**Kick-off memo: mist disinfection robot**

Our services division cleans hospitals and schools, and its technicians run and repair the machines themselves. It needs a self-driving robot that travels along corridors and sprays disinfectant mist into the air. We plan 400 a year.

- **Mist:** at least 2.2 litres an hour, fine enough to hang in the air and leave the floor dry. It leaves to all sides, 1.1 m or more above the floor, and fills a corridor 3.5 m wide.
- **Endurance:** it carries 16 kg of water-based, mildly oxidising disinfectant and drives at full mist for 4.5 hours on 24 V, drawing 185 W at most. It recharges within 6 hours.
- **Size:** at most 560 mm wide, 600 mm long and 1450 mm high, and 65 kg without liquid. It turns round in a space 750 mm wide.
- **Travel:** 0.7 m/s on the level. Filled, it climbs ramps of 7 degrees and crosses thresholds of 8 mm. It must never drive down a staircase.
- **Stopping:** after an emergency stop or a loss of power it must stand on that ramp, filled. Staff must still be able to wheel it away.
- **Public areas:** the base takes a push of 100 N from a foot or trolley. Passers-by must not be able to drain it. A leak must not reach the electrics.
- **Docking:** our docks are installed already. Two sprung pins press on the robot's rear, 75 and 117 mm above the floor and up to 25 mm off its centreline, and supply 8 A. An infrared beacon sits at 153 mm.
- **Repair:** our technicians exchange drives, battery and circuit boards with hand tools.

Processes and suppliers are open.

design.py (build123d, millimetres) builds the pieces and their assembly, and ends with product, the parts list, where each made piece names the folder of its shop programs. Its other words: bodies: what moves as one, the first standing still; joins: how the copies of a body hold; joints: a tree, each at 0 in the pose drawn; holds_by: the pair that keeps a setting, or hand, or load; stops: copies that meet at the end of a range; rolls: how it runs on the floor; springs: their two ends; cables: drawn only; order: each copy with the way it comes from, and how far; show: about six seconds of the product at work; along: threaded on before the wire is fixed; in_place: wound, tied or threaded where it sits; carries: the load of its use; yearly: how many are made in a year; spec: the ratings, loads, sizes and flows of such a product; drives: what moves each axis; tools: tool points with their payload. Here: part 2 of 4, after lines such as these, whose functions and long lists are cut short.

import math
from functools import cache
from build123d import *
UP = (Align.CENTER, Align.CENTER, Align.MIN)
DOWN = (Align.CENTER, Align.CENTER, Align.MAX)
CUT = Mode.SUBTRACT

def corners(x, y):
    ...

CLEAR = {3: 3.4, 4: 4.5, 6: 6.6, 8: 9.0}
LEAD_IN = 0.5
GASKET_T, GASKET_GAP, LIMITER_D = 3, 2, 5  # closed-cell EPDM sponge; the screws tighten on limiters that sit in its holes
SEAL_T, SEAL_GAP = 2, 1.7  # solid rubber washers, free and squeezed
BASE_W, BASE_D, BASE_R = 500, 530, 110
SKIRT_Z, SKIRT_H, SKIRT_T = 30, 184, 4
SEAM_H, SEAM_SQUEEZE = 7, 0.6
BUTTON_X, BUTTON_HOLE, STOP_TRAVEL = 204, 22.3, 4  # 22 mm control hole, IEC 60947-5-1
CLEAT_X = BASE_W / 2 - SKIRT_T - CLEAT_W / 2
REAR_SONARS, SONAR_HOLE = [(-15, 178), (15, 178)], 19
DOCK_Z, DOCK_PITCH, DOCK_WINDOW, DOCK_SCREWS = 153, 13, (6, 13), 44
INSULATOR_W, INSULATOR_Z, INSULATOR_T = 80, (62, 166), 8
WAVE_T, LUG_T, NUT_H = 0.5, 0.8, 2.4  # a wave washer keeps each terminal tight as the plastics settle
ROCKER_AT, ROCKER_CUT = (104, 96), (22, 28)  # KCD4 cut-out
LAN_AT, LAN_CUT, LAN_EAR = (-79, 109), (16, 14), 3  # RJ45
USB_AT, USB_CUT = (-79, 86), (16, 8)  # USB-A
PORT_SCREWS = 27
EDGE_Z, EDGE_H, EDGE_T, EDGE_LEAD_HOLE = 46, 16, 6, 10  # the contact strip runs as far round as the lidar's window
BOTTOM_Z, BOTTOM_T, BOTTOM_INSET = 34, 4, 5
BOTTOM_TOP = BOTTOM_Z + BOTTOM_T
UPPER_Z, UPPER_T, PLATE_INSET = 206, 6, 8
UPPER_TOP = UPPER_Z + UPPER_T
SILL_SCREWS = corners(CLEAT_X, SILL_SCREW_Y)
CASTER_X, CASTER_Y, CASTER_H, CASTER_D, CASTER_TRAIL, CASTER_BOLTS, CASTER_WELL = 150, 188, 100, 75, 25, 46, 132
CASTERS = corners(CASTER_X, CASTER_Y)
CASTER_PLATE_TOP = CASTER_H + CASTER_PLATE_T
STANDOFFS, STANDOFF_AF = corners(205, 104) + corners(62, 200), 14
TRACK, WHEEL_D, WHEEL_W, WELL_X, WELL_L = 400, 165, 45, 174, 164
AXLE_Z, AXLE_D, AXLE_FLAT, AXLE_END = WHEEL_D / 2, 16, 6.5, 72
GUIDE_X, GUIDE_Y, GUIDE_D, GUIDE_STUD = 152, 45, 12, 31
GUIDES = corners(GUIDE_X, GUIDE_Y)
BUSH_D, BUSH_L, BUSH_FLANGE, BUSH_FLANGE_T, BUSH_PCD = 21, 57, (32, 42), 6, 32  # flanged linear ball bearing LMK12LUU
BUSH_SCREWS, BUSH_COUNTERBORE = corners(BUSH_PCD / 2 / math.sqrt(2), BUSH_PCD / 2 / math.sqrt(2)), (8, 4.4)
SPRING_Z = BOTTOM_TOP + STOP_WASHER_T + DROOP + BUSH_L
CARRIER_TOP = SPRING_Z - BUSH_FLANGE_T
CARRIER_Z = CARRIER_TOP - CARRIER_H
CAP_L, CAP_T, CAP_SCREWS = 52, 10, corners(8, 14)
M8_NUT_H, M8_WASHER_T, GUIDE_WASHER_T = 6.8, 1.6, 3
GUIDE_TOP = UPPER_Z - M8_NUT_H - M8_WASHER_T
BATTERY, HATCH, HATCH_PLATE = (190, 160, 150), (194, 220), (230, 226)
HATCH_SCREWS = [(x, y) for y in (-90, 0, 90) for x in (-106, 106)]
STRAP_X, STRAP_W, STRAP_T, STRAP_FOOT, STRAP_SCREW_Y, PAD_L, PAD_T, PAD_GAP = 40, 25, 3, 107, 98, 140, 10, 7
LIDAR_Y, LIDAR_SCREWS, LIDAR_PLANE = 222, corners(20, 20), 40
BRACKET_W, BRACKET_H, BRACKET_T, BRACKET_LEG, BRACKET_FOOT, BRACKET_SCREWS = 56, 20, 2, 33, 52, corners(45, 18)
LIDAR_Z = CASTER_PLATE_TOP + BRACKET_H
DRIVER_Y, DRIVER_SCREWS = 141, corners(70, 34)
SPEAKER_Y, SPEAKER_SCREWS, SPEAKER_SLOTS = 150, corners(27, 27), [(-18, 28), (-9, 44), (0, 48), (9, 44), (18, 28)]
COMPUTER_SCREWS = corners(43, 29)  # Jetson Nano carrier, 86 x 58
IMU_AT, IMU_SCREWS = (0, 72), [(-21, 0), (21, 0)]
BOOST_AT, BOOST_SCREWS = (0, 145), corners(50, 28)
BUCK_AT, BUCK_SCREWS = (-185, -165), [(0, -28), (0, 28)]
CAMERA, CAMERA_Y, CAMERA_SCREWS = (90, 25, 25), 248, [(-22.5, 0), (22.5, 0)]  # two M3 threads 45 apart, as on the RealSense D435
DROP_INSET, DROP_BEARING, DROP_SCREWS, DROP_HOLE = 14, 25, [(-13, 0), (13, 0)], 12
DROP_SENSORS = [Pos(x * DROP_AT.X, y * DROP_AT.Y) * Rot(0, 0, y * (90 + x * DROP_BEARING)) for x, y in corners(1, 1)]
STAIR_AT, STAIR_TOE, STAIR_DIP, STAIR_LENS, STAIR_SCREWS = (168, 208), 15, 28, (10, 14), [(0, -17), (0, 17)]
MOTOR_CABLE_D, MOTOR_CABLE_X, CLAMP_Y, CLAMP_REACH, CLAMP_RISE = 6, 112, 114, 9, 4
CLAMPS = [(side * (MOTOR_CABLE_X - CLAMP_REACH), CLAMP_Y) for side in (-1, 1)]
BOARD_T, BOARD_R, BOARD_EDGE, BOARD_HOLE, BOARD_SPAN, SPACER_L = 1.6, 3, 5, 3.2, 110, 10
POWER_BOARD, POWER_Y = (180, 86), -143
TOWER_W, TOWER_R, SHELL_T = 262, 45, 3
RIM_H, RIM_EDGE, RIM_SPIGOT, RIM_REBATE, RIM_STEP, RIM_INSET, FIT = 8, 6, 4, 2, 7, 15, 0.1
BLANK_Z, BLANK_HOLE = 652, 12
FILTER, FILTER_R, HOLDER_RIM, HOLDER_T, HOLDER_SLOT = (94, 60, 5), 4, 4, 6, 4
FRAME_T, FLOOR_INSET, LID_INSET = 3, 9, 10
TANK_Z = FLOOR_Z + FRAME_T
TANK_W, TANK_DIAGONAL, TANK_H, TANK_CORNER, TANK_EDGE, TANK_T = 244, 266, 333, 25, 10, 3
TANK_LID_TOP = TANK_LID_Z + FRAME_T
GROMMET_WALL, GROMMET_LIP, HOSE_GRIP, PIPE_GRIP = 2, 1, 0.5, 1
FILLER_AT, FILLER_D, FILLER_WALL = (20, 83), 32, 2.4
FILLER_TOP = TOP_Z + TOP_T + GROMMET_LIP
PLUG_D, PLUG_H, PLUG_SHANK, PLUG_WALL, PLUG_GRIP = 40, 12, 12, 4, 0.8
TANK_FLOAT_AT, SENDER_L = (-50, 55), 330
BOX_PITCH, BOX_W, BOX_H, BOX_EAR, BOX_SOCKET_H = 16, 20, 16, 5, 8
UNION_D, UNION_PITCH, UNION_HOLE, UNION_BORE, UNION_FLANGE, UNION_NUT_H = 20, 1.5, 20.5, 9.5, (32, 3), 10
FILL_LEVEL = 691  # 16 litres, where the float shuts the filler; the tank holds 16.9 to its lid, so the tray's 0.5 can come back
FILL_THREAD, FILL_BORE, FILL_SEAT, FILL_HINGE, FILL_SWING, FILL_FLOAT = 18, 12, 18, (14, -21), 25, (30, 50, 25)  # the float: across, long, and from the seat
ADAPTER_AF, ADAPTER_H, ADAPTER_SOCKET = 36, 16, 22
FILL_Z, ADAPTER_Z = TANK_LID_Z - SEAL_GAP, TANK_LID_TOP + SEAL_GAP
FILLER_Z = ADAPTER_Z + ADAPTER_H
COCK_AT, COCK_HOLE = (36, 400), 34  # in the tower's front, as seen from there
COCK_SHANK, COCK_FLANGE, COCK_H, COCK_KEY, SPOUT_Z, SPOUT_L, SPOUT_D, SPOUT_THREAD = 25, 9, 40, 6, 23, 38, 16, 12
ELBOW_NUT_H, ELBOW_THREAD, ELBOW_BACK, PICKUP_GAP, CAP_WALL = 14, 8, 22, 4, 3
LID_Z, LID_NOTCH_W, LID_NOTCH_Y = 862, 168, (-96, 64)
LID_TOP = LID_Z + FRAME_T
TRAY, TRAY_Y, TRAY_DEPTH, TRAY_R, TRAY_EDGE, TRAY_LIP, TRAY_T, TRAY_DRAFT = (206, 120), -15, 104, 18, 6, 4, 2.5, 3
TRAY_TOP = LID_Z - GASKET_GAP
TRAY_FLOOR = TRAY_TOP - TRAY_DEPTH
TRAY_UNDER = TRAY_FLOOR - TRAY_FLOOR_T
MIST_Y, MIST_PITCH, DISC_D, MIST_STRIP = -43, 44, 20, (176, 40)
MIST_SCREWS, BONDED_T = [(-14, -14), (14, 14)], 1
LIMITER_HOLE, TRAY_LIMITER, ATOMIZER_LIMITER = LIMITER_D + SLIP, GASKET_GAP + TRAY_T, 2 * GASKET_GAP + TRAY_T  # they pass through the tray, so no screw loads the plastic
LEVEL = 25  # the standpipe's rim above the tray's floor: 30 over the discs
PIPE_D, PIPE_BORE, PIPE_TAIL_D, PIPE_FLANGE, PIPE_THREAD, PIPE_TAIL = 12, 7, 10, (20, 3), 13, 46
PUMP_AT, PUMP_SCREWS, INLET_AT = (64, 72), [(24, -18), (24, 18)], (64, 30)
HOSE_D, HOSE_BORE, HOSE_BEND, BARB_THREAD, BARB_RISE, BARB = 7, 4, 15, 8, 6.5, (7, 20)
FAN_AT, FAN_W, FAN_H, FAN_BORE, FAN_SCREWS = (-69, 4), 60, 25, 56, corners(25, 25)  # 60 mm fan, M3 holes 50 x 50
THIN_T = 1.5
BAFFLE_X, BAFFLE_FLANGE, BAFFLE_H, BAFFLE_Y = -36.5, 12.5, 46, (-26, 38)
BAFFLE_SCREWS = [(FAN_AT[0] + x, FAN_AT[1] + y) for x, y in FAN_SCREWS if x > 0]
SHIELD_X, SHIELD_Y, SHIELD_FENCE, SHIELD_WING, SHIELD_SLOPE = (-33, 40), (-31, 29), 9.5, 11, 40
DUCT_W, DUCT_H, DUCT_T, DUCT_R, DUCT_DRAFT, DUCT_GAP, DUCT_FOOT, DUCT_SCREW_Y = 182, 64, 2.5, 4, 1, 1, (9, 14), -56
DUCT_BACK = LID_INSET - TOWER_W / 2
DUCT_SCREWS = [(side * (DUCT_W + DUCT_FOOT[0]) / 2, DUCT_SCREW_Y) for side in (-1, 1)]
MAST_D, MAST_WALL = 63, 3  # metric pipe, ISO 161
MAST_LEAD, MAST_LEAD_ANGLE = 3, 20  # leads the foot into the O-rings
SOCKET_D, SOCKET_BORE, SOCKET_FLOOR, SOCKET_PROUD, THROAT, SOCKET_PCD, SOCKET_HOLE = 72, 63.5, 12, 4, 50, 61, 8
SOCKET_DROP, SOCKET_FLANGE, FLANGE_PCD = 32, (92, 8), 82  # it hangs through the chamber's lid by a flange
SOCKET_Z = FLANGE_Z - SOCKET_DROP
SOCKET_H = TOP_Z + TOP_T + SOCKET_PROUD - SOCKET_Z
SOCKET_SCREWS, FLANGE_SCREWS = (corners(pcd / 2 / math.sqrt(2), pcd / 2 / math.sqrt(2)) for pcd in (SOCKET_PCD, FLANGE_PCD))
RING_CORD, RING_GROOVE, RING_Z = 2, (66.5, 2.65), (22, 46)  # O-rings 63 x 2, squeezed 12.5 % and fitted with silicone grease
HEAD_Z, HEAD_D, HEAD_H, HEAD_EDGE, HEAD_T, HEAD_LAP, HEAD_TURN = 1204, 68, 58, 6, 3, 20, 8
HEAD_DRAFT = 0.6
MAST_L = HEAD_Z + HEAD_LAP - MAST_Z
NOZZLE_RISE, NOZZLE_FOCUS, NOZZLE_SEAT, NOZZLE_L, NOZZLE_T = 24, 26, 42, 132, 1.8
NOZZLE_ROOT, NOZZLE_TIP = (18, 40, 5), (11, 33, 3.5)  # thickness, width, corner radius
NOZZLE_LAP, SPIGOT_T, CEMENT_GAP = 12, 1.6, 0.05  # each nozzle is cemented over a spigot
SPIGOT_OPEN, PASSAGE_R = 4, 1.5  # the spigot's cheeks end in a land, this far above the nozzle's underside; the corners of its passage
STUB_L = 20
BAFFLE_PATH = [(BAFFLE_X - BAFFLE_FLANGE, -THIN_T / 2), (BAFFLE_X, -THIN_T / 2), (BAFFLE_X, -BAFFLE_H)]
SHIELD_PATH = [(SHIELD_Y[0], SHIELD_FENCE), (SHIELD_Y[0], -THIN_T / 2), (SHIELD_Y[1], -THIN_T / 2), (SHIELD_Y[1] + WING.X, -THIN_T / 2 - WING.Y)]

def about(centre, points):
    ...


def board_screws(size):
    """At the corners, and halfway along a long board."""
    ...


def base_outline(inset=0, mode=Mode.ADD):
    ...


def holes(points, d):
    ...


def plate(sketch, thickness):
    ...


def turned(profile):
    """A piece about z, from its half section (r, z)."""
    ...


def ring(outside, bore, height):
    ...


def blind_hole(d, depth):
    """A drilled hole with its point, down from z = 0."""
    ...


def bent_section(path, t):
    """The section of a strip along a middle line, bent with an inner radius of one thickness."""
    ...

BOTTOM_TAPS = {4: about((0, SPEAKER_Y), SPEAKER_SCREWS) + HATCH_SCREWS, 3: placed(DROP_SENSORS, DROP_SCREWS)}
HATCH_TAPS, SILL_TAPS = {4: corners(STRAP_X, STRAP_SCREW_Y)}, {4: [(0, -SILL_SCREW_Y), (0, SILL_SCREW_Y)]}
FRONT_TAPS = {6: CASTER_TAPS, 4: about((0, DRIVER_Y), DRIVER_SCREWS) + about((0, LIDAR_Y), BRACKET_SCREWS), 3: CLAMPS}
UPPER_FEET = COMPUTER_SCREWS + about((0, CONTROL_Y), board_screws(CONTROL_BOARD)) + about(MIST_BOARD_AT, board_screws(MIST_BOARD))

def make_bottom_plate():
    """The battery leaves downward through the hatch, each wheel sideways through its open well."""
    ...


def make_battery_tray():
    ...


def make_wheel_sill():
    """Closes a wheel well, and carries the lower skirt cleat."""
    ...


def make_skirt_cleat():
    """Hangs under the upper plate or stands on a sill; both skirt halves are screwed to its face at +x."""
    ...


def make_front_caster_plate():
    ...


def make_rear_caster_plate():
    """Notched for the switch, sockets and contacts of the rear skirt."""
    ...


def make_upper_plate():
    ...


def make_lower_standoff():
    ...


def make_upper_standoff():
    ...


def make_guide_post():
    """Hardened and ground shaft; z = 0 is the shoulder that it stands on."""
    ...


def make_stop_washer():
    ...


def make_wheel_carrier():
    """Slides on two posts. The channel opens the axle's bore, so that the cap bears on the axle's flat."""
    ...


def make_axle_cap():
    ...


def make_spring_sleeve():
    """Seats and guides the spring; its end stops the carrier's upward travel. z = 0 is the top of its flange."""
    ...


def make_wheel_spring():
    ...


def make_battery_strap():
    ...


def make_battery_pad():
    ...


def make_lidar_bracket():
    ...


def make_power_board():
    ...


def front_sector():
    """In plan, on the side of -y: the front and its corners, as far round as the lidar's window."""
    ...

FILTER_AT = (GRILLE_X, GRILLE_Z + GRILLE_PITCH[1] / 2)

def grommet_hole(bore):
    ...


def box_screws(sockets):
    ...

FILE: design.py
def make_seal_washer():
    return ring(PIPE_FLANGE[0], PIPE_D, SEAL_T)


def make_standpipe():
    """Holds the level in the tray and returns the rest to the tank; z = 0 is the underside of its flange."""
    r, tail, top = PIPE_D / 2, PIPE_TAIL_D / 2, LEVEL - SEAL_GAP
    return turned([(PIPE_BORE / 2, -PIPE_TAIL), (tail - LEAD_IN, -PIPE_TAIL), (tail, LEAD_IN - PIPE_TAIL), (tail, -PIPE_THREAD - (r - tail)), (r, -PIPE_THREAD),
                   (r, 0), (PIPE_FLANGE[0] / 2, 0), (PIPE_FLANGE[0] / 2, PIPE_FLANGE[1]), (r, PIPE_FLANGE[1]), (r, top), (PIPE_BORE / 2, top)])


def make_air_baffle():
    """Hangs from the fan, between it and the throat, so that the air has to go round along the fountains."""
    with BuildPart() as part:
        extrude(Plane.XZ.offset(-BAFFLE_Y[0]) * bent_section(BAFFLE_PATH, THIN_T), amount=BAFFLE_Y[1] - BAFFLE_Y[0], dir=(0, 1, 0))
        with Locations(*BAFFLE_SCREWS):
            Hole(CLEAR[3] / 2)
    return part.part


def duct_hood(wall):
    """A drafted box from the rear edge of the tank's lid forward, drawn in by wall."""
    with BuildPart() as hood:
        with BuildSketch():
            with Locations((0, DUCT_BACK + wall)):
                Rectangle(DUCT_W - 2 * wall, TOWER_W, align=(Align.CENTER, Align.MIN))
        extrude(amount=DUCT_H - wall, taper=DUCT_DRAFT)
        fillet(hood.edges() - hood.edges().group_by(Axis.Z)[0], DUCT_R - wall)
    return hood.part


def duct_form():
    """The duct as a solid with its feet; its front follows the tray's wall and floor."""
    floor, bevel, lean = TRAY_UNDER - TANK_LID_TOP - DUCT_GAP, TRAY_EDGE - DUCT_GAP, math.tan(math.radians(TRAY_DRAFT))
    wall = lambda z: TRAY_Y - TRAY[1] / 2 - TRAY_T - DUCT_GAP + (TRAY_TOP - TRAY_T - TANK_LID_TOP - z) * lean
    with BuildPart() as form:
        add(duct_hood(0))
        with BuildSketch(Plane.YZ) as front:
            Polygon((MIST_Y + floor * lean, 0), (TOWER_W, 0), (TOWER_W, DUCT_H), (wall(DUCT_H), DUCT_H), (wall(floor + bevel), floor + bevel), (wall(floor) + bevel, floor), (MIST_Y, floor), align=None)
            fillet([v for v in front.vertices() if 1 < v.Y < DUCT_H - 1], DUCT_R)
        extrude(amount=DUCT_W, both=True, mode=CUT)
        with BuildSketch():
            with Locations((0, DUCT_SCREW_Y)):
                RectangleRounded(DUCT_W + 2 * DUCT_FOOT[0], DUCT_FOOT[1], DUCT_R)
        extrude(amount=FRAME_T, taper=DUCT_DRAFT)
        roots = [edge for edge in form.edges() if abs(abs(edge.center().X) - DUCT_W / 2) < LEAD_IN and 1 < edge.center().Z < FRAME_T + 1]
        fillet(roots, DUCT_T * 0.4)
    return form.part


def duct_window():
    """Seen from the rear: open below, and as wide as the filter."""
    with BuildSketch() as window:
        with Locations((FILTER_AT[0], 0)):
            Trapezoid(FILTER[0], FILTER_AT[1] + FILTER[1] / 2 - HOLDER_RIM - TANK_LID_TOP, 90 - TRAY_DRAFT, align=(Align.CENTER, Align.MIN))
        fillet(window.vertices().group_by(Axis.Y)[-1], FILTER_R)
    return window.sketch


def make_air_duct():
    """Stands on the tank's lid between filter and tray, and leaves the fan's air no way but through the atomizers' fins: at 4 l/s, a loss of 7 W warms a housing by some 25 K."""
    with BuildPart() as part:
        add(duct_form())
        add(duct_hood(DUCT_T), mode=CUT)
        extrude(Plane.XZ.offset(-DUCT_BACK) * duct_window(), amount=-2 * DUCT_T, mode=CUT)
        with Locations(*DUCT_SCREWS):
            Hole(CLEAR[3] / 2)
    return part.part


def make_droplet_shield():
    """Hangs under the throat only; its fence shuts the slot on the fountains' side."""
    with BuildPart() as part:
        extrude(Plane.YZ.offset(SHIELD_X[0]) * bent_section(SHIELD_PATH, THIN_T), amount=SHIELD_X[1] - SHIELD_X[0], dir=(1, 0, 0))
        with Locations(*SOCKET_SCREWS):
            Hole(CLEAR[3] / 2)
    return part.part


def make_filler_tube():
    return ring(FILLER_D, FILLER_D - 2 * FILLER_WALL, FILLER_TOP - FILLER_Z)


def make_filler_plug():
    """z = 0 is the underside of its knob; the shank is hollow, and a little larger than the tube."""
    shank = (FILLER_D + PLUG_GRIP) / 2 - FILLER_WALL
    with BuildPart() as part:
        Cylinder(PLUG_D / 2, PLUG_H, align=UP)
        fillet(part.edges().sort_by(Axis.Z)[-1], PLUG_WALL)
        Cylinder(shank, PLUG_SHANK, align=DOWN)
        chamfer(part.edges().sort_by(Axis.Z)[0], 2 * LEAD_IN)
        with Locations((0, 0, PLUG_H - PLUG_WALL)):
            Cylinder(shank - PLUG_WALL, PLUG_H + PLUG_SHANK, align=DOWN, mode=CUT)
    return part.part


# ================================================================ mast and head
def make_mast_socket():
    r, bore, flange, above = SOCKET_D / 2, SOCKET_BORE / 2, SOCKET_FLANGE[0] / 2, SOCKET_DROP + SOCKET_FLANGE[1]
    with BuildPart() as part:
        add(turned([(THROAT / 2, 0), (r - LEAD_IN, 0), (r, LEAD_IN), (r, SOCKET_DROP), (flange, SOCKET_DROP), (flange, above), (r, above), (r, SOCKET_H - LEAD_IN), (r - LEAD_IN, SOCKET_H),
                    (bore + 2 * LEAD_IN, SOCKET_H), (bore, SOCKET_H - 2 * LEAD_IN), (bore, SOCKET_FLOOR), (THROAT / 2, SOCKET_FLOOR)]))
        with Locations(*FLANGE_SCREWS):
            Hole(2)
        with Locations(*[(0, 0, z) for z in RING_Z]):
            Cylinder(RING_GROOVE[0] / 2, RING_GROOVE[1], mode=CUT)
        with Locations(*[Pos(x, y) * Rot(180, 0, 0) for x, y in SOCKET_SCREWS]):
            add(blind_hole(4, SOCKET_HOLE), mode=CUT)
    return part.part


MAST_FOOT_D = MAST_D - 2 * MAST_LEAD * math.tan(math.radians(MAST_LEAD_ANGLE))


def make_mast():
    r, bore = MAST_D / 2, MAST_D / 2 - MAST_WALL
    return turned([(bore, 0), (MAST_FOOT_D / 2, 0), (r, MAST_LEAD), (r, MAST_L), (bore, MAST_L)])


def nozzle_section(along, more=0):
    """The nozzle's outside at a distance from its root, grown by more."""
    thick, wide, corner = (root + (tip - root) * along / NOZZLE_L for root, tip in zip(NOZZLE_ROOT, NOZZLE_TIP))
    return RectangleRounded(thick + 2 * more, wide + 2 * more, corner + more)


def duct(*sections):
    """A solid along z between two sections (z, the nozzle's section there, grown by)."""
    with BuildPart() as form:
        for z, along, more in sections:
            with BuildSketch(Plane.XY.offset(z)):
                nozzle_section(along, more)
        loft(ruled=True)
    return form.part


NOZZLE_SEATS = [Rot(0, 0, 90 * k) * Pos(0, 0, NOZZLE_FOCUS) * Rot(0, 90 - NOZZLE_RISE, 0) * Pos(0, 0, NOZZLE_SEAT) for k in range(4)]


def head_stub():
    """At +x: flush with its nozzle, and ending in a spigot."""
    seat, under = NOZZLE_SEATS[0], -NOZZLE_T - CEMENT_GAP
    with BuildPart() as spigot:
        add(duct((0, 0, under), (NOZZLE_LAP, NOZZLE_LAP, under)))
        split(bisect_by=Plane.YZ.offset(NOZZLE_ROOT[0] / 2 - SPIGOT_OPEN), keep=Keep.BOTTOM)
    with BuildPart() as stub:
        with Locations(seat):
            add(duct((-STUB_L, -STUB_L, 0), (0, 0, 0)))
            add(spigot.part)
        # The underside runs level into the wall, which keeps the moulding thin
        split(bisect_by=Plane(Pos((seat * Pos(NOZZLE_ROOT[0] / 2, 0, -1)).position) * Rot(0, -2 * HEAD_DRAFT, 0)), keep=Keep.TOP)
    return stub.part


def head_form():
    """The head as a solid: a cap with four rising stubs."""
    with BuildPart() as form:
        with BuildSketch():
            Circle(HEAD_D / 2)
        extrude(amount=HEAD_H, taper=HEAD_DRAFT)
        fillet(form.edges().sort_by(Axis.Z)[-1], HEAD_EDGE)
        with PolarLocations(0, len(NOZZLE_SEATS)):
            add(head_stub())
    return form.part


def head_hollow():
    """The socket for the mast, and the room above its shoulder."""
    slope, bore, inside, top = math.tan(math.radians(HEAD_DRAFT)), MAST_D / 2 + CEMENT_GAP, HEAD_D / 2 - HEAD_T, HEAD_H - HEAD_T
    with BuildPart() as hollow:
        add(turned([(0, 0), (bore + HEAD_LAP * slope + LEAD_IN, 0), (bore + (HEAD_LAP - LEAD_IN) * slope, LEAD_IN), (bore, HEAD_LAP), (inside - HEAD_LAP * slope, HEAD_LAP),
                    (inside - top * slope, top), (0, top)]))
        fillet(hollow.edges().sort_by(Axis.Z)[-1], HEAD_EDGE - HEAD_T)
    return hollow.part


def head_passage():
    """Out through the stub at +x. Its ceiling rises with the nozzle and its floor is level, so that a slide draws from it; the spigot is left open below."""
    seat, slope, wall = NOZZLE_SEATS[0], math.tan(math.radians(HEAD_DRAFT)), NOZZLE_T + CEMENT_GAP + SPIGOT_T
    sill = (seat * Pos(NOZZLE_ROOT[0] / 2 - NOZZLE_T, 0, 0)).position
    ceiling = [(seat * Pos(wall - NOZZLE_ROOT[0] / 2, 0, along)).position for along in (-STUB_L, NOZZLE_SEAT)]
    with BuildPart() as passage:
        with BuildSketch(Plane.XZ):
            Polygon(*[(p.X, sill.Z - (p.X - sill.X) * slope) for p in ceiling], *[(p.X, p.Z) for p in ceiling[::-1]], align=None)
        extrude(amount=NOZZLE_ROOT[1] / 2, both=True)
        with BuildSketch():
            halves = [(p.X, NOZZLE_ROOT[1] / 2 - wall + (p.X - sill.X) * slope) for p in ceiling]
            Polygon(*[(x, -y) for x, y in halves], *halves[::-1], align=None)
        extrude(amount=2 * HEAD_H, mode=Mode.INTERSECT)
        fillet(passage.edges().group_by(Axis.X)[1], PASSAGE_R)
    return passage.part


def make_spray_head():
    with BuildPart() as part:
        add(head_form())
        add(head_hollow(), mode=CUT)
        with PolarLocations(0, len(NOZZLE_SEATS)):
            add(head_passage(), mode=CUT)
    return part.part


def nozzle_form(wall):
    return duct((0, 0, -wall), (NOZZLE_L, NOZZLE_L, -wall))


def make_nozzle():
    with BuildPart() as part:
        add(nozzle_form(0))
        add(nozzle_form(NOZZLE_T), mode=CUT)
    return part.part


# ================================================================ standard parts
HEADS = {"ISO4762": {4: (7, 4), 6: (10, 6), 8: (13, 8)}, "ISO7380": {3: (5.7, 1.65), 4: (7.6, 2.2), 6: (10.5, 3.3)},
         "ISO10642": {3: (6.72, 0), 4: (8.96, 0)}, "TAPPING": {2.9: (5.5, 2.4)}}


@cache
def make_screw(name):
    kind, size = name.split()
    d, length = map(float, size.lstrip("M").split("x"))
    across, high = HEADS[kind][d]
    r, head = d / 2, across / 2
    crown = {"ISO4762": [(r, 0), (head, 0), (head, high)], "ISO10642": [(r, r - head), (head, 0)]}.get(kind, [(r, 0), (head, 0), (head, high / 4), (head * 0.8, high * 0.7), (head * 0.45, high)])
    with BuildPart() as part:
        add(turned([(0, -length), (r * 0.8, -length), (r, r * 0.2 - length), *crown, (0, high)]))
        with BuildSketch(Plane.XY.offset(high)):
            RegularPolygon(d * 0.3, 6, major_radius=False)
        extrude(amount=-d * 0.35, mode=CUT)
    return part.part


@cache
def make_nut(d, across_flats, height):
    with BuildSketch() as flat:
        RegularPolygon(across_flats / 2, 6, major_radius=False)
        Circle(d / 2, mode=CUT)
    return plate(flat.sketch, height)


@cache
def make_lock_nut(d, across_flats, height, overall):
    with BuildPart() as part:
        add(make_nut(d, across_flats, height))
        add(ring(0.94 * across_flats, d, overall))
    return part.part


def make_insert(d, length):
    return turned([(d / 2, 0), (d / 2 + 0.5, 0), (d / 2 + 0.5, -length), (d / 2, -length)])


def make_o_ring():
    with BuildPart() as part:
        Torus((MAST_D + RING_CORD) / 2, RING_CORD / 2)
    return part.part


@cache
def make_grommet(bore, hole, panel):
    """Sits in a panel from z = 0 up."""
    lip = hole / 2 + GROMMET_LIP
    return turned([(bore / 2, -GROMMET_LIP), (lip, -GROMMET_LIP), (lip, 0), (hole / 2, 0), (hole / 2, panel), (lip, panel), (lip, panel + GROMMET_LIP), (bore / 2, panel + GROMMET_LIP)])


def grommet_for(d, panel=FRAME_T):
    """Grips a hose, pipe or cable of that diameter."""
    return make_grommet(d - (HOSE_GRIP if d == HOSE_D else PIPE_GRIP), grommet_hole(d), panel)


def make_cable_clamp():
    with BuildPart() as part:
        with Locations((CLAMP_REACH / 2 - 2, 0)):
            Box(CLAMP_REACH + 4, 10, BOARD_T, align=UP)
        Hole(BOARD_HOLE / 2)
        with Locations(Pos(CLAMP_REACH, 0, CLAMP_RISE) * Rot(90, 0, 0)):
            Cylinder(MOTOR_CABLE_D / 2 + 1.2, 10)
            Cylinder(MOTOR_CABLE_D / 2, 10, mode=CUT)
    return part.part


def make_hub_axle():
    """The fixed part of a hub motor: hollow axle with its flat, stator spider and twelve of its wound teeth. +z points inboard."""
    with BuildPart() as part:
        add(turned([(0, -22), (8.5, -22), (8.5, -12), (11, -12), (11, 6), (40, 6), (40, -13), (46, -13), (46, 13), (26, 13), (26, 11), (11, 11), (11, 12), (8.5, 12), (8.5, 32),
                    (AXLE_D / 2 - 0.02, 32), (AXLE_D / 2 - 0.02, AXLE_END - 1), (AXLE_D / 2 - 1, AXLE_END), (4, AXLE_END), (4, 0), (0, 0)]))
        with PolarLocations(51, 12):
            Box(13, 19, 26)
        with Locations((AXLE_FLAT, 0, 28)):
            Box(AXLE_D, AXLE_D, AXLE_END, align=(Align.MIN, Align.CENTER, Align.MIN), mode=CUT)
    return part.part


def make_hub_brake():
    """On the stator: springs press its armature on the disc, and its coil draws the armature off, as drawn."""
    return turned([(11, 6), (38, 6), (38, -8), (24, -8), (24, -5), (11, -5)])


def make_hub_brake_disc():
    """On the rotor's outer cover."""
    return turned([(24, -16), (28, -16), (28, -11), (37, -11), (37, -8.3), (24, -8.3)])


def make_guide_bush():
    """z = 0 is the underside of its flange."""
    with BuildPart() as part:
        with BuildSketch():
            Rectangle(BUSH_FLANGE[0], BUSH_FLANGE[0])
            Circle(BUSH_FLANGE[1] / 2, mode=Mode.INTERSECT)
        extrude(amount=BUSH_FLANGE_T)
        Cylinder(BUSH_D / 2 - 0.01, BUSH_L - BUSH_FLANGE_T, align=DOWN)
        with Locations((0, 0, BUSH_FLANGE_T)):
            Hole(GUIDE_D / 2 + 0.02)
            with Locations(*BUSH_SCREWS):
                CounterBoreHole(CLEAR[4] / 2, BUSH_COUNTERBORE[0] / 2, BUSH_COUNTERBORE[1], BUSH_FLANGE_T)
    return part.part


def make_hub_bearing():
    return ring(35, 17, 10)


def make_hub_rotor():
    """Rim with its magnet ring, and two covers that hold the bearings."""
    with BuildPart() as part:
        add(turned([(0, -24.5), (21, -24.5), (24, -20), (66, -20), (66, 20), (24, 20), (21, 25), (9, 25), (9, 22), (17.5, 22), (17.5, 12), (21, 12), (23, 16),
                    (59, 16), (59, -16), (23, -16), (21, -12), (17.5, -12), (17.5, -22), (12, -22), (12, -22.5), (0, -22.5)]))
        with Locations((0, 0, -20), (0, 0, 20)):
            with PolarLocations(60, 6):
                Cylinder(3, 3)
    return part.part


def make_tyre():
    r, w = WHEEL_D / 2, WHEEL_W / 2
    with BuildPart() as part:
        Cylinder(r, WHEEL_W)
        fillet(part.edges().filter_by(GeomType.CIRCLE), 8)
        Cylinder(66, 2 * w, mode=CUT)
        with Locations((0, 0, -8.5), (0, 0, 6)):
            add(ring(WHEEL_D + 2, WHEEL_D - 4, 2.5), mode=CUT)
    return part.part


def make_caster_top():
    """Plate and ball race; z = 0 is the mounting face."""
    with BuildPart() as part:
        with BuildSketch():
            RectangleRounded(62, 62, 6)
            holes(corners(CASTER_BOLTS / 2, CASTER_BOLTS / 2), CLEAR[6])
        extrude(amount=-3)
        Cylinder(24, 10, align=DOWN)
        add(turned([(0, -2), (10.05, -2), (10.05, -5), (6.05, -5), (6.05, -10), (0, -10)]), mode=CUT)
    return part.part


CASTER_AXLE = (0, -CASTER_TRAIL, CASTER_D / 2 - CASTER_H)


def make_caster_fork():
    _, y, z = CASTER_AXLE
    with BuildPart() as part:
        add(turned([(0, -2.05), (10, -2.05), (10, -4.95), (6, -4.95), (6, -10.05), (24, -10.05), (24, -16), (0, -16)]))
        with BuildSketch(Plane.YZ.offset(-16), Plane.YZ.offset(13)):
            Polygon((17, -14), (-17, -14), (y - 10, z), (y + 9, z - 4), align=None)
            with Locations((y, z)):
                Circle(10)
        extrude(amount=3)
        with Locations(CASTER_AXLE):
            Cylinder(4, 35, rotation=(0, 90, 0))
    return part.part


def make_caster_wheel():
    with BuildPart() as part:
        Cylinder(CASTER_D / 2, 25.8)
        fillet(part.edges().filter_by(GeomType.CIRCLE), 6)
        with Locations((0, 0, -13), (0, 0, 8)):
            add(ring(54, 22, 5), mode=CUT)
        Hole(4.05)
    return part.part


def make_battery():
    with BuildPart() as part:
        Box(*BATTERY, align=UP)
        fillet(part.edges(), 5)
    return part.part


def flanged_case(flange, case, screws, hole, fins=0):
    """A case (x, y, z) on a flange 3 thick, with cooling fins along x."""
    with BuildPart() as part:
        with BuildSketch():
            RectangleRounded(*flange, 3)
            holes(screws, hole)
        extrude(amount=3)
        Box(*case, align=UP)
        if fins:
            with Locations((0, 0, case[2])):
                with GridLocations(0, case[1] / (fins + 1), 1, fins):
                    Box(case[0], case[1] / (fins + 1) / 2, 6, align=DOWN, mode=CUT)
    return part.part


def make_motor_driver():
    with BuildPart() as part:
        add(flanged_case((150, 97), (128, 97, 31), DRIVER_SCREWS, CLEAR[4], 9))
        with Locations((0, 0, 15)):
            Box(146, 40, 12)  # plug-in terminals for the motors
    return part.part


def make_boost_converter():
    return flanged_case((110, 74), (88, 74, 32), BOOST_SCREWS, CLEAR[4], 7)


def make_buck_converter():
    return flanged_case((40, 66), (40, 44, 22), BUCK_SCREWS, CLEAR[4], 5)


def make_inertial_sensor():
    return flanged_case((51, 36), (34, 36, 15), IMU_SCREWS, CLEAR[3])


def make_computer():
    with BuildPart() as part:
        with BuildSketch():
            RectangleRounded(100, 80, 3)
            holes(COMPUTER_SCREWS, BOARD_HOLE)
        extrude(amount=BOARD_T)
        with Locations((0, 12, 0)):
            Box(70, 45, 9, align=UP)
            with GridLocations(5, 0, 12, 1):
                Box(1.5, 40, 28, align=UP)
        with Locations((0, -31, 0)):
            with GridLocations(18, 0, 4, 1):
                Box(15, 20, 17, align=UP)  # supply, network and USB sockets
    return part.part


def make_antenna():
    with BuildPart() as part:
        Cylinder(23, 15, align=UP)
        fillet(part.edges().sort_by(Axis.Z)[-1], 6)
    return part.part


def make_speaker():
    with BuildPart() as part:
        with BuildSketch():
            RectangleRounded(66, 66, 6)
            holes(SPEAKER_SCREWS, CLEAR[4])
        extrude(amount=3)
        add(turned([(0, 0), (30, 0), (30, 3), (20, 13), (20, 25), (0, 25)]))
        Cone(27, 8, 10, align=UP, mode=CUT)
    return part.part


def make_lidar():
    with BuildPart() as part:
        with BuildSketch():
            RectangleRounded(56, 56, 8)
        extrude(amount=26)
        Cylinder(25, LIDAR_PLANE + 11, align=UP)
        fillet(part.edges().sort_by(Axis.Z)[-1], 4)
        with Locations(*LIDAR_SCREWS):
            Cylinder(1.5, 8, align=UP, mode=CUT)
    return part.part


def make_depth_camera():
    """Hangs from z = 0, and looks along +y."""
    with BuildPart() as part:
        Box(*CAMERA, align=DOWN)
        fillet(part.edges().filter_by(Axis.Y), 8)
        with Locations(*CAMERA_SCREWS):
            Cylinder(1.5, 6, align=DOWN, mode=CUT)
        with Locations(*[Pos(x, CAMERA[1] / 2, -CAMERA[2] / 2) * Rot(90, 0, 0) for x in (-32, -10, 18, 32)]):
            Cylinder(4, 1, align=UP, mode=CUT)
    return part.part


def make_drop_sensor():
    """Its nose reaches through the plate, and its lens looks down toward +x at 45 degrees."""
    nose = DROP_HOLE / 2 - 1
    with BuildPart() as part:
        add(flanged_case((34, 14), (18, 14, 14), DROP_SCREWS, CLEAR[3]))
        Cylinder(nose, 2 * BOTTOM_T, align=DOWN)
        with Locations(Pos(nose, 0, -2 * BOTTOM_T) * Rot(0, 45, 0)):
            Box(nose + 1, DROP_HOLE, nose + 1, mode=CUT)
    return part.part


def make_stair_sensor():
    """Hangs from z = 0; its lens looks toward +x, dipped by its wedge."""
    lens = Vector(STAIR_LENS[0], -STAIR_LENS[1])
    up = Vector(0, 8).rotate(Axis.Z, -STAIR_DIP)
    with BuildPart() as part:
        with BuildSketch():
            RectangleRounded(28, 44, 3)
            holes(STAIR_SCREWS, CLEAR[3])
        extrude(amount=-3)
        with BuildSketch(Plane.XZ):
            Polygon((-12, 0), (-12, (lens - up).Y), lens - up, lens + up, ((lens + up).X, 0), align=None)
        extrude(amount=11, both=True)
        with Locations(*[Pos(lens.X, y, lens.Y) * Rot(0, 90 + STAIR_DIP, 0) for y in (-5, 5)]):
            Cylinder(3.5, 1, align=DOWN, mode=CUT)
    return part.part


def make_contact_strip():
    """Stuck round the front skirt; its socket reaches through."""
    with BuildPart() as part:
        with BuildSketch():
            base_outline(-EDGE_T)
            base_outline(0, CUT)
            Polygon(*front_sector(), align=None, mode=Mode.INTERSECT)
        extrude(amount=EDGE_H / 2, both=True)
        with Locations(Pos(0, -BASE_D / 2) * Rot(-90, 0, 0)):
            Cylinder(EDGE_LEAD_HOLE / 2 - 1, 3 * SKIRT_T, align=UP)
    return part.part


# Panel fittings: z = 0 is the panel's outer face, +z points out.
def make_sonar():
    """Its rubber sleeve is larger than the hole, and has a bead behind the panel."""
    r = SONAR_HOLE / 2 + 0.3
    return turned([(0, 0.4), (7.5, 0.4), (8, 1.2), (10.5, 1.2), (11, 0), (r, 0), (r, -SKIRT_T), (r + 0.4, -SKIRT_T), (r - 0.5, -8), (r - 0.5, -17), (r - 1.5, -18), (0, -18)])

def make_dock_receiver():
    back = -SKIRT_T - INSULATOR_T
    with BuildPart() as part:
        with BuildSketch(Plane.XY.offset(back)):
            RectangleRounded(DOCK_SCREWS + 10, 20, 3)
            holes([(-DOCK_SCREWS / 2, 0), (DOCK_SCREWS / 2, 0)], BOARD_HOLE)
        extrude(amount=-2.5)
        with Locations((0, 0, back)):
            Box(32, 20, 10, align=DOWN)
        with BuildSketch(Plane.XY.offset(back)):
            with GridLocations(DOCK_PITCH, 0, 2, 1):
                SlotOverall(DOCK_WINDOW[1] - 0.6, DOCK_WINDOW[0] - 0.6, rotation=90)
        extrude(amount=-back - 0.5)
    return part.part


def panel_socket(cut, mouth, ear):
    with BuildPart() as part:
        Box(cut[0] - 0.8, cut[1] - 0.8, SKIRT_T + 1, align=DOWN)
        with Locations((0, 0, -SKIRT_T)):
            Box(cut[0] + 2, cut[1] + 2, 20, align=DOWN)
        with BuildSketch(Plane.XY.offset(-SKIRT_T)):
            with Locations((0, ear)):
                SlotCenterToCenter(PORT_SCREWS, 9)
            holes([(-PORT_SCREWS / 2, ear), (PORT_SCREWS / 2, ear)], 3)
        extrude(amount=-6)
        Box(*mouth, 12, align=DOWN, mode=CUT)
    return part.part


def make_network_socket():
    return panel_socket(LAN_CUT, (11.9, 8.4), LAN_EAR)


def make_usb_socket():
    return panel_socket(USB_CUT, (12.5, 5.1), 0)


def make_charging_socket():
    return turned([(0, -9), (2.8, -9), (2.8, 1.5), (6.5, 1.5), (7, 0), (6, 0), (6, -13), (4.5, -13), (4.5, -20), (0, -20)])


def make_rocker_body():
    w, h = ROCKER_CUT[0] - 0.4, ROCKER_CUT[1] - 0.4
    with BuildPart() as part:
        with BuildSketch():
            RectangleRounded(25, 31, 1.5)
        extrude(amount=2)
        Box(w, h, 18, align=DOWN)
        with BuildSketch(Plane.YZ):
            Polygon((-h / 2, -10), (h / 2, -10), (h / 2 + 0.7, -SKIRT_T), (-h / 2 - 0.7, -SKIRT_T), align=None)  # snap barbs
        extrude(amount=4, both=True)
        with Locations((0, 0, -18)):
            with GridLocations(10, 12, 2, 2):
                Box(6.3, 0.8, 9, align=DOWN)
        with Locations((0, 0, 2)):
            Box(17, 23, 5, align=DOWN, mode=CUT)
    return part.part


def make_rocker_key():
    with BuildPart() as part:
        with BuildSketch(Plane.YZ):
            Polygon((-11.5, -3), (11.5, -3), (11.5, 7), (0, 3.2), (-11.5, 2.4), align=None)
        extrude(amount=8.5, both=True)
    return part.part


def make_stop_body():
    return turned([(0, -42), (10, -42), (10, -16), (11, -16), (11, 0), (13.5, 0), (13, 8), (6.05, 8), (6.05, -3), (8.05, -3), (8.05, -6 - STOP_TRAVEL), (0, -6 - STOP_TRAVEL)])


def make_stop_head():
    with BuildPart() as part:
        with BuildSketch(Plane.XZ):
            with BuildLine():
                Polyline((0, 24), (0, -6), (8, -6), (8, -3), (6, -3), (6, 8 + STOP_TRAVEL), (12.5, 8 + STOP_TRAVEL), (19, 17), (19, 20))
                RadiusArc((19, 20), (0, 24), -48)
            make_face()
        revolve(axis=Axis.Z)
    return part.part


def make_start_body():
    return turned([(0, -32), (10, -32), (10, -16), (11, -16), (11, 0), (12.5, 0), (11.5, 2), (9.5, 2), (9.5, -3), (0, -3)])


def make_start_key():
    return turned([(0, -3), (9.5, -3), (9.5, 1.6), (7.5, 1.6), (7, 2.4), (0, 2.4)])


def make_blanking_plug():
    r = BLANK_HOLE / 2 - FIT
    return turned([(0, 1.6), (5, 1.3), (8, 0.4), (8, 0), (r, 0), (r, -SHELL_T), (r + 0.5, -SHELL_T), (r - 0.4, -6), (r - 1, -6), (r - 1, 0), (0, 0)])


def make_ring_terminal():
    with BuildPart() as part:
        with BuildSketch():
            Circle(3.5)
            with Locations((7, 0)):
                Rectangle(10, 4)
            Circle(1.6, mode=CUT)
        extrude(amount=LUG_T)
        with Locations((11, 0, 2)):
            Cylinder(2, 8, rotation=(0, 90, 0))
    return part.part


def make_seam_profile():
    """The dark seam: its bead lies between skirt and deck, its back stands inside both."""
    with BuildPart() as part:
        with BuildSketch(Plane.XY.offset(-SEAM_SQUEEZE)):
            base_outline(1)
            base_outline(SKIRT_T + 1, CUT)
        extrude(amount=SEAM_H + 2 * SEAM_SQUEEZE)
        with BuildSketch(Plane.XY.offset(-6)):
            base_outline(SKIRT_T)
            base_outline(SKIRT_T + 2.5, CUT)
        extrude(amount=SEAM_H + 12)
    return part.part


# The wet units
ATOMIZER, ATOMIZER_FIN, DISC_SEAT = (42, 50, 29.5), 14, (25, 4)


def make_atomizer():
    """Finned housing with its oscillator inside; z = 0 is its sealing face."""
    with BuildPart() as part:
        Box(*ATOMIZER, align=DOWN)
        Cylinder(DISC_SEAT[0] / 2, DISC_SEAT[1], align=DOWN, mode=CUT)
        with Locations(*MIST_SCREWS):
            Cylinder(1.5, 8, align=DOWN, mode=CUT)
        with Locations((0, 0, -ATOMIZER[2])):
            with GridLocations(6, 0, 6, 1):
                Box(3.5, ATOMIZER[1], ATOMIZER_FIN, align=UP, mode=CUT)
    return part.part


def make_atomizer_disc():
    r, depth = DISC_SEAT[0] / 2, DISC_SEAT[1]
    return turned([(0, -depth), (r, -depth), (r, 0), (8.5, 0), (8, -1), (0, -1)])


def make_drain_valve():
    """z = 0 is its sealing face; the coil lies along +x."""
    with BuildPart() as part:
        Box(22, 22, 24, align=DOWN)
        with Locations((25, 0, -13)):
            Cylinder(10, 30, rotation=(0, 90, 0))
        Cylinder(PIPE_TAIL_D / 2, 42, align=DOWN)
        Cylinder(6, 9, align=DOWN, mode=CUT)
        Hole(2)
    return part.part


def make_drain_fitting():
    """A 6 mm key in its bore screws it down into the valve, which is held still."""
    with BuildPart() as part:
        add(turned([(0, -10), (6, -10), (6, 0), (10, 0), (10, 1), (9, 1.5), (0, 1.5)]))
        with BuildSketch():
            RegularPolygon(3, 6, major_radius=False)
        extrude(amount=10, both=True, mode=CUT)
    return part.part


def make_distribution_box(sockets):
    """Potted; a row of sealed M8 sockets, and at one end the gland of its trunk cable."""
    length = (sockets + 1.5) * BOX_PITCH
    with BuildPart() as part:
        add(flanged_case((length + 4 * BOX_EAR, BOX_W), (length, BOX_W, BOX_H), box_screws(sockets), CLEAR[3]))
        with Locations((0, 0, BOX_H)):
            with GridLocations(BOX_PITCH, 0, sockets + 1, 1):
                Cylinder(5, BOX_SOCKET_H, align=UP)
    return part.part


def make_fill_valve():
    """Hangs in the tank's lid; z = 0 is the top of its flange. Its seat faces down, and a bar between its cheeks stops the open lever."""
    r, bore, (flange, flange_t), (y, z) = UNION_D / 2, FILL_BORE / 2, UNION_FLANGE, FILL_HINGE
    with BuildPart() as part:
        add(turned([(bore, FILL_THREAD), (r, FILL_THREAD), (r, 0), (flange / 2, 0), (flange / 2, -flange_t), (8, -flange_t), (8, -FILL_SEAT), (bore, -FILL_SEAT)]))
        with BuildSketch(Plane.YZ.offset(-11), Plane.YZ.offset(8.5)):
            Polygon((0, -1), (y - 4, -1), (y + 4, z + 4), (y + 4, z - 4), (y - 6, z - 11), (0, z - 11), align=None)
        extrude(amount=2.5)
        with Locations(Pos(0, y, z) * Rot(0, 90, 0), Pos(0, y, z) * Rot(FILL_SWING, 0, 0) * Pos(0, -10, -4.5) * Rot(0, 90, 0)):
            Cylinder(1.5, 22)
    return part.part


def make_fill_float():
    """About its pivot, and level as when it is shut: the lever's rubber face then lies on the seat."""
    d, length, start = FILL_FLOAT
    with BuildPart() as part:
        with Locations(Pos(0, -FILL_HINGE[0] - start, FILL_LEVEL + 3 - FILL_Z - FILL_HINGE[1]) * Rot(90, 0, 0)):
            Cylinder(d / 2, length, align=UP)
        fillet(part.edges().filter_by(GeomType.CIRCLE), 4)
        with BuildSketch(Plane.YZ):
            with Locations((-(FILL_HINGE[0] + start) / 2, 0)):
                SlotCenterToCenter(FILL_HINGE[0] + start, 2 * (-FILL_SEAT - FILL_HINGE[1]))
            Circle(1.6, mode=CUT)
        extrude(amount=8.3, both=True)
    return part.part


def make_filler_adapter():
    """Screws on the fill valve as its nut, and takes the filler tube in a cement socket."""
    with BuildPart() as part:
        add(make_nut(UNION_D, ADAPTER_AF, ADAPTER_H - 3))
        add(turned([(UNION_D / 2, 0), (ADAPTER_AF / 2 - 1, 0), (ADAPTER_AF / 2 - 1, ADAPTER_H - 3), (FILLER_D / 2 + 3, ADAPTER_H - 3), (FILLER_D / 2 + 3, ADAPTER_H + ADAPTER_SOCKET),
                    (FILLER_D / 2 + CEMENT_GAP, ADAPTER_H + ADAPTER_SOCKET), (FILLER_D / 2 + CEMENT_GAP, ADAPTER_H), (UNION_D / 2, ADAPTER_H)]))
    return part.part


def make_drain_elbow():
    """In the tank: its swivel nut draws a washer on the cock's end, at z = 0, and its mouth reaches down to the floor, along +y."""
    reach, seat = COCK_AT[1] - TANK_Z - TANK_T - PICKUP_GAP, -SEAL_GAP
    with BuildPart() as part:
        with Locations((0, 0, ELBOW_THREAD - ELBOW_NUT_H)):
            add(make_nut(UNION_BORE, 26, ELBOW_NUT_H))
        Cylinder(7.5, ELBOW_BACK + 2, align=DOWN)
        with Locations(Pos(0, 0, 7.5 - ELBOW_BACK) * Rot(-90, 0, 0)):
            Cylinder(7, reach, align=UP)
            Cylinder(UNION_BORE / 2, reach, align=UP, mode=CUT)
        Cylinder(UNION_BORE / 2 + 0.5, ELBOW_BACK - 2, align=DOWN, mode=CUT)
        with Locations((0, 0, seat)):
            Cylinder(UNION_D / 2, ELBOW_NUT_H, align=UP, mode=CUT)
    return part.part


def make_drain_cock():
    """z = 0 is its sealing face. The plug ends 4 down in the body's mouth, out of a finger's reach; the spout points to -x and takes the cap or a hose's union."""
    r, flange, top = UNION_D / 2, UNION_FLANGE[0] / 2, COCK_H - 8
    with BuildPart() as part:
        add(turned([(0, -COCK_SHANK), (r, -COCK_SHANK), (r, 0), (flange, 0), (flange, COCK_FLANGE), (13, COCK_FLANGE), (13, COCK_H + 4), (0, COCK_H + 4)]))
        with Locations(Pos(0, 0, SPOUT_Z) * Rot(0, -90, 0)):
            Cylinder(SPOUT_D / 2, SPOUT_L, align=UP)
            Cylinder(UNION_BORE / 2, SPOUT_L, align=UP, mode=CUT)
        add(turned([(0, -COCK_SHANK), (UNION_BORE / 2, -COCK_SHANK), (UNION_BORE / 2, COCK_FLANGE + 2), (9.02, COCK_FLANGE + 2), (9.02, top + 2), (6.02, top + 2), (6.02, COCK_H + 4), (0, COCK_H + 4)]), mode=CUT)
    return part.part


def make_cock_plug():
    """It has no handle: only the service key turns it."""
    low, top = COCK_FLANGE + 2.02, COCK_H - 6.02
    with BuildPart() as part:
        add(turned([(0, low), (9, low), (9, top), (6, top), (6, COCK_H), (0, COCK_H)]))
        with BuildSketch(Plane.XY.offset(COCK_H)):
            RegularPolygon(COCK_KEY / 2, 6, major_radius=False)
        extrude(amount=-COCK_KEY, mode=CUT)
        Cylinder(UNION_BORE / 2 + 0.5, SPOUT_Z + 5.5, align=UP, mode=CUT)
        with Locations(Pos(0, 0, SPOUT_Z) * Rot(90, 0, 0)):
            Cylinder(UNION_BORE / 2, 10, align=UP, mode=CUT)
    return part.part


def make_spout_cap():
    """z = 0 is the spout's mouth."""
    r = SPOUT_D / 2
    with BuildPart() as part:
        with Locations((0, 0, 2 - SPOUT_THREAD)):
            add(make_nut(SPOUT_D, SPOUT_D + 2 * CAP_WALL, SPOUT_THREAD - 2 + SEAL_GAP))
        with Locations((0, 0, SEAL_GAP)):
            Cylinder(r + CAP_WALL - LEAD_IN, CAP_WALL, align=UP)
    return part.part


def make_tray_float():
    """z = 0 is the underside of its flange."""
    return turned([(0, -PIPE_THREAD), (6, -PIPE_THREAD), (6, 0), (10, 0), (10, 4), (3.5, 4), (3.5, 8), (9.5, 8), (9.5, 22), (3.5, 22), (3.5, 26), (6, 26), (6, 28), (0, 28)])


def make_level_sender():
    """z = 0 is the top of its flange."""
    return turned([(0, 12), (6, 12), (6, 0), (10, 0), (10, -4), (4, -4), *about((0, -SENDER_L), [(4, 35), (13, 35), (13, 9), (4, 9), (4, 3), (7, 3), (7, 0), (0, 0)])])


def make_pump():
    """Inlet below and outlet above its head, on the axis; z = 0 is the underside of its foot."""
    with BuildPart() as part:
        with Locations((0, 0, 36)):
            Box(34, 34, 28)
            Cylinder(HOSE_BORE / 2 + 0.15, 52)
            with Locations((35, 0, 0)):
                Cylinder(14, 36, rotation=(0, 90, 0))
        with BuildSketch():
            with Locations((PUMP_SCREWS[0][0], 0)):
                RectangleRounded(14, 44, 3)
            holes(PUMP_SCREWS, CLEAR[3])
        extrude(amount=3)
        with Locations((PUMP_SCREWS[0][0], 0, 0)):
            Box(14, 20, 28, align=UP)
        Hole(1.4)
    return part.part


def make_hose_barb():
    """An elbow, with its barb toward +y."""
    with BuildPart() as part:
        Box(10, 10, BARB_RISE + 4, align=UP)
        Cylinder(3, BARB_THREAD, align=DOWN)
        with Locations(Pos(0, 0, BARB_RISE) * Rot(-90, 0, 0)):
            Cylinder(HOSE_BORE / 2 + 0.15, BARB[1], align=UP)
            Cylinder(1.4, BARB[1], align=UP, mode=CUT)
        with Locations((0, 0, BARB_RISE + 2)):
            Cylinder(1.6, BARB_RISE + 2 + BARB_THREAD, align=DOWN, mode=CUT)
    return part.part


SUCTION_Z, SUCTION_TOP = TANK_Z + TANK_T + 5, TANK_LID_TOP + 21
FEED_Z, FEED_TOP = TANK_LID_TOP + 51, LID_TOP + BARB_RISE


def make_suction_hose():
    return ring(HOSE_D, HOSE_BORE, SUCTION_TOP - SUCTION_Z)


def make_feed_hose():
    with BuildPart() as part:
        with BuildLine(Plane.YZ):
            FilletPolyline((0, FEED_Z), (0, FEED_TOP), (INLET_AT[1] + BARB[0] - PUMP_AT[1], FEED_TOP), radius=HOSE_BEND)
        with BuildSketch(Plane.XY.offset(FEED_Z)):
            Circle(HOSE_D / 2)
            Circle(HOSE_BORE / 2, mode=CUT)
        sweep()
    return part.part


@cache
def make_hose_clip(d, width):
    with BuildPart() as part:
        add(ring(d + 1.2, d - 0.2, width))
        with Locations((-d / 2 - 2, -1.5), (-d / 2 - 2, 1.5)):
            Box(4.5, 0.7, width, align=UP)
    return part.part


def make_fan_frame():
    with BuildPart() as part:
        with BuildSketch():
            RectangleRounded(FAN_W, FAN_W, 4)
            holes([(0, 0)], FAN_BORE + 1)
            holes(FAN_SCREWS, CLEAR[3])
        extrude(amount=FAN_H)
        with PolarLocations(0, 2, angular_range=180):
            Box(FAN_W - 1, 3, 3, align=UP)
        add(turned([(0, 0), (13, 0), (13, 3), (4, 3), (4, 12), (8, 12), (8, 18), (0, 18)]))
    return part.part


def make_fan_impeller():
    with BuildPart() as part:
        with Locations((0, 0, 13.5)):
            with PolarLocations(19.5, 7):
                Box(15, 1.2, 19, rotation=(38, 0, 0))
        add(turned([(0, 3.1), (14, 3.1), (14, 23), (0, 23)]))
        add(turned([(0, 3), (4.05, 3), (4.05, 11.95), (8.05, 11.95), (8.05, 18.05), (0, 18.05)]), mode=CUT)
    return part.part


# ================================================================ places
FLIP, ABOUT = Rot(180, 0, 0), Rot(0, 0, 180)
SIDES = [ABOUT, Location()]  # left, right
ENDS = [Location(), ABOUT]  # rear, front
WHEEL = Pos(TRACK / 2, 0, AXLE_Z) * Rot(0, -90, 0)
HEAD = Pos(0, 0, HEAD_Z) * Rot(0, 0, HEAD_TURN)
POWER_Z, CONTROL_Z = CASTER_PLATE_TOP + SPACER_L, UPPER_TOP + SPACER_L
INSULATOR_BACK = SKIRT_T + INSULATOR_T
FAN_Z = LID_Z - GASKET_GAP - FAN_H
CLAMP_Z = TRAY_FLOOR + GASKET_GAP
ATOMIZER_Z, VALVE_Z, FITTING_Z, SHIELD_Z = CLAMP_Z - ATOMIZER_LIMITER, TRAY_UNDER - SEAL_GAP, TRAY_FLOOR + SEAL_GAP, SOCKET_Z - SPACER_L
COCK_SEAT = Pos(-COCK_AT[0], TANK_W / 2 + SEAL_GAP, COCK_AT[1]) * Rot(-90, 0, 0)  # +z points out at the front, +y down
SPOUT = COCK_SEAT * Pos(-SPOUT_L, 0, SPOUT_Z) * Rot(0, -90, 0)  # its mouth
FILL_PIVOT = Pos(*FILLER_AT, FILL_Z) * Pos(0, *FILL_HINGE)
BOARD_FEET = [(x, y, z) for points, z in ((about((0, POWER_Y), board_screws(POWER_BOARD)), CASTER_PLATE_TOP), (UPPER_FEET, UPPER_TOP), (CLAMPS, CASTER_PLATE_TOP)) for x, y in points]


def on(points, z, piece, turn=Location()):
    return [Pos(x, y, z) * turn * piece for x, y in points]


def rear(at, depth=0, face=BASE_D / 2):
    """A place on the rear face, depth behind it, with +z pointing out."""
    return Pos(at[0], depth - face, at[1]) * Rot(90, 0, 0)


# Screws and studs that go into tapped metal get thread-locker
SCREWS = {"Chassis screw": "ISO7380 M6x16", "Cap screw": "ISO4762 M6x25", "Caster screw": "ISO7380 M6x10", "Strap screw": "ISO7380 M4x8", "Post screw": "ISO4762 M8x20",
          "Unit screw": "ISO7380 M4x8", "Small screw": "ISO7380 M3x8", "Board screw": "ISO7380 M3x16", "Bush screw": "ISO4762 M4x10", "Camera screw": "ISO7380 M3x10",
          "Contact screw": "ISO10642 M3x20", "Terminal screw": "ISO10642 M3x20", "Port screw": "ISO7380 M3x8", "Receiver screw": "TAPPING 2.9x9.5",
          "Short screw": "ISO7380 M3x6", "Atomizer screw": "ISO7380 M3x16", "Tray screw": "ISO7380 M3x12", "Socket screw": "ISO7380 M3x10", "Shield screw": "ISO7380 M3x16", "Fan screw": "ISO7380 M3x35",
          "Lap screw": "ISO7380 M4x8", "Lid screw": "ISO10642 M4x10", "Hatch screw": "ISO7380 M4x8", "Sill screw": "ISO7380 M4x8", "Cleat screw": "ISO7380 M4x12",
          "Side screw": "ISO10642 M4x12"}


def screw(name):
    return make_screw(SCREWS[name])


if __name__ == "__main__":
    cached = cache(lambda make, *sizes: make(*sizes))
    assembly = Compound(children=[
        Pos(0, 0, BOTTOM_Z) * make_bottom_plate(),  # Bottom plate-1
        *on(STANDOFFS, BOTTOM_TOP, make_lower_standoff()),  # Lower standoff
        *on(GUIDES, BOTTOM_TOP, make_guide_post()),  # Guide post
        *on(STANDOFFS, BOTTOM_Z, screw("Chassis screw"), FLIP),  # Chassis screw
        *on(GUIDES, BOTTOM_Z, ring(17, 6.4, GUIDE_WASHER_T), FLIP),  # Guide washer
        *on(GUIDES, BOTTOM_Z - GUIDE_WASHER_T, screw("Chassis screw"), FLIP),  # Chassis screw
        *on(GUIDES, BOTTOM_TOP, make_stop_washer()),  # Stop washer
        *[side * Pos(GUIDE_X, 0, CARRIER_Z) * cached(make_wheel_carrier) for side in SIDES],  # Wheel carrier
        *on(GUIDES, CARRIER_TOP, make_guide_bush()),  # Guide bush
        *on([p for at in GUIDES for p in about(at, BUSH_SCREWS)], SPRING_Z - BUSH_COUNTERBORE[1], screw("Bush screw")),  # Bush screw
        *[side * WHEEL * cached(make_hub_axle) for side in SIDES],  # Hub motor stator
        *[side * WHEEL * cached(make_hub_brake) for side in SIDES],  # Hub motor brake
        *[side * WHEEL * cached(make_hub_brake_disc) for side in SIDES],  # Hub motor brake disc
        *[side * WHEEL * Pos(0, 0, z) * cached(make_hub_bearing) for side in SIDES for z in (-22, 12)],  # Hub motor bearing
        *[side * WHEEL * cached(make_hub_rotor) for side in SIDES],  # Hub motor rotor
        *[side * WHEEL * cached(make_tyre) for side in SIDES],  # Tyre
        *[side * Pos(GUIDE_X, 0, AXLE_Z + AXLE_FLAT) * cached(make_axle_cap) for side in SIDES],  # Axle cap
        *[side * Pos(GUIDE_X + x, y, AXLE_Z + AXLE_FLAT + CAP_T) * screw("Cap screw") for side in SIDES for x, y in CAP_SCREWS],  # Cap screw
        *on(GUIDES, SPRING_Z, make_wheel_spring()),  # Wheel spring
        *on(GUIDES, GUIDE_TOP, make_spring_sleeve()),  # Spring sleeve
        *on(GUIDES, GUIDE_TOP, ring(16, 8.4, M8_WASHER_T)),  # Sleeve washer
        *on(GUIDES, GUIDE_TOP + M8_WASHER_T, make_nut(8, 13, M8_NUT_H)),  # Sleeve nut
        Pos(0, SPEAKER_Y, BOTTOM_TOP) * make_speaker(),  # Speaker-1
        *on(BOTTOM_TAPS[4][:4], BOTTOM_TOP + 3, screw("Unit screw")),  # Unit screw
        *[Pos(0, 0, BOTTOM_TOP) * place * cached(make_drop_sensor) for place in DROP_SENSORS],  # Drop sensor
        *on([(-CLEAT_X, 0), (CLEAT_X, 0)], BOTTOM_TOP, make_wheel_sill()),  # Wheel sill
        *on(SILL_SCREWS, BOTTOM_Z, screw("Sill screw"), FLIP),  # Sill screw
        Pos(0, 0, BOTTOM_Z - BOTTOM_T) * make_battery_tray(),  # Battery tray-1
        *on(HATCH_SCREWS, BOTTOM_Z - BOTTOM_T, screw("Hatch screw"), FLIP),  # Hatch screw
        Pos(0, 0, BOTTOM_Z) * make_battery(),  # Battery-1
        *on([(-STRAP_X, 0), (STRAP_X, 0)], BOTTOM_Z + BATTERY[2] + PAD_GAP - PAD_T, make_battery_pad()),  # Battery pad
        *on([(-STRAP_X, 0), (STRAP_X, 0)], BOTTOM_Z, make_battery_strap()),  # Battery strap
        *on(HATCH_TAPS[4], BOTTOM_Z + STRAP_T, screw("Strap screw")),  # Strap screw
        Pos(0, 0, CASTER_H) * ABOUT * make_rear_caster_plate(),  # Rear caster plate-1
        Pos(0, 0, CASTER_H) * make_front_caster_plate(),  # Front caster plate-1
        *on(CASTERS, CASTER_H, make_caster_top()),  # Caster top
        *on(CASTERS, CASTER_H, make_caster_fork()),  # Caster fork
        *on(CASTERS, CASTER_H, make_caster_wheel(), Pos(CASTER_AXLE) * Rot(0, 90, 0)),  # Caster wheel
        *on([p for caster in CASTERS for p in about(caster, corners(CASTER_BOLTS / 2, CASTER_BOLTS / 2))], CASTER_H - 3, screw("Caster screw"), FLIP),  # Caster screw
        Pos(0, DRIVER_Y, CASTER_PLATE_TOP) * make_motor_driver(),  # Motor driver-1
        *on(FRONT_TAPS[4][:4], CASTER_PLATE_TOP + 3, screw("Unit screw")),  # Unit screw
        Pos(0, LIDAR_Y, CASTER_PLATE_TOP) * make_lidar_bracket(),  # Lidar bracket-1
        *on(FRONT_TAPS[4][4:], CASTER_PLATE_TOP + BRACKET_T, screw("Unit screw")),  # Unit screw
        Pos(0, LIDAR_Y, LIDAR_Z) * make_lidar(),  # Lidar-1
        *on(about((0, LIDAR_Y), LIDAR_SCREWS), LIDAR_Z - BRACKET_T, screw("Small screw"), FLIP),  # Small screw
        Pos(0, POWER_Y, POWER_Z) * make_power_board(),  # Power board-1
        *[Pos(foot) * cached(ring, 6, 3.2, SPACER_L) for foot in BOARD_FEET],  # Spacer
        *[Pos(foot) * Pos(0, 0, SPACER_L + BOARD_T) * screw("Board screw") for foot in BOARD_FEET],  # Board screw
        *[Pos(x, y, CASTER_PLATE_TOP + SPACER_L) * side * cached(make_cable_clamp) for (x, y), side in zip(CLAMPS, SIDES)],  # Cable clamp
        *on(STANDOFFS, CASTER_PLATE_TOP, make_upper_standoff()),  # Upper standoff
        Pos(0, 0, UPPER_Z) * make_upper_plate(),  # Upper plate-1
        *on(STANDOFFS, UPPER_TOP, screw("Chassis screw")),  # Chassis screw
        *on(GUIDES, UPPER_TOP, make_lock_nut(8, 13, M8_NUT_H, 9.2)),  # Post nut
        *[side * Pos(CLEAT_X, 0, UPPER_Z) * cached(make_skirt_cleat) for side in SIDES],  # Skirt cleat
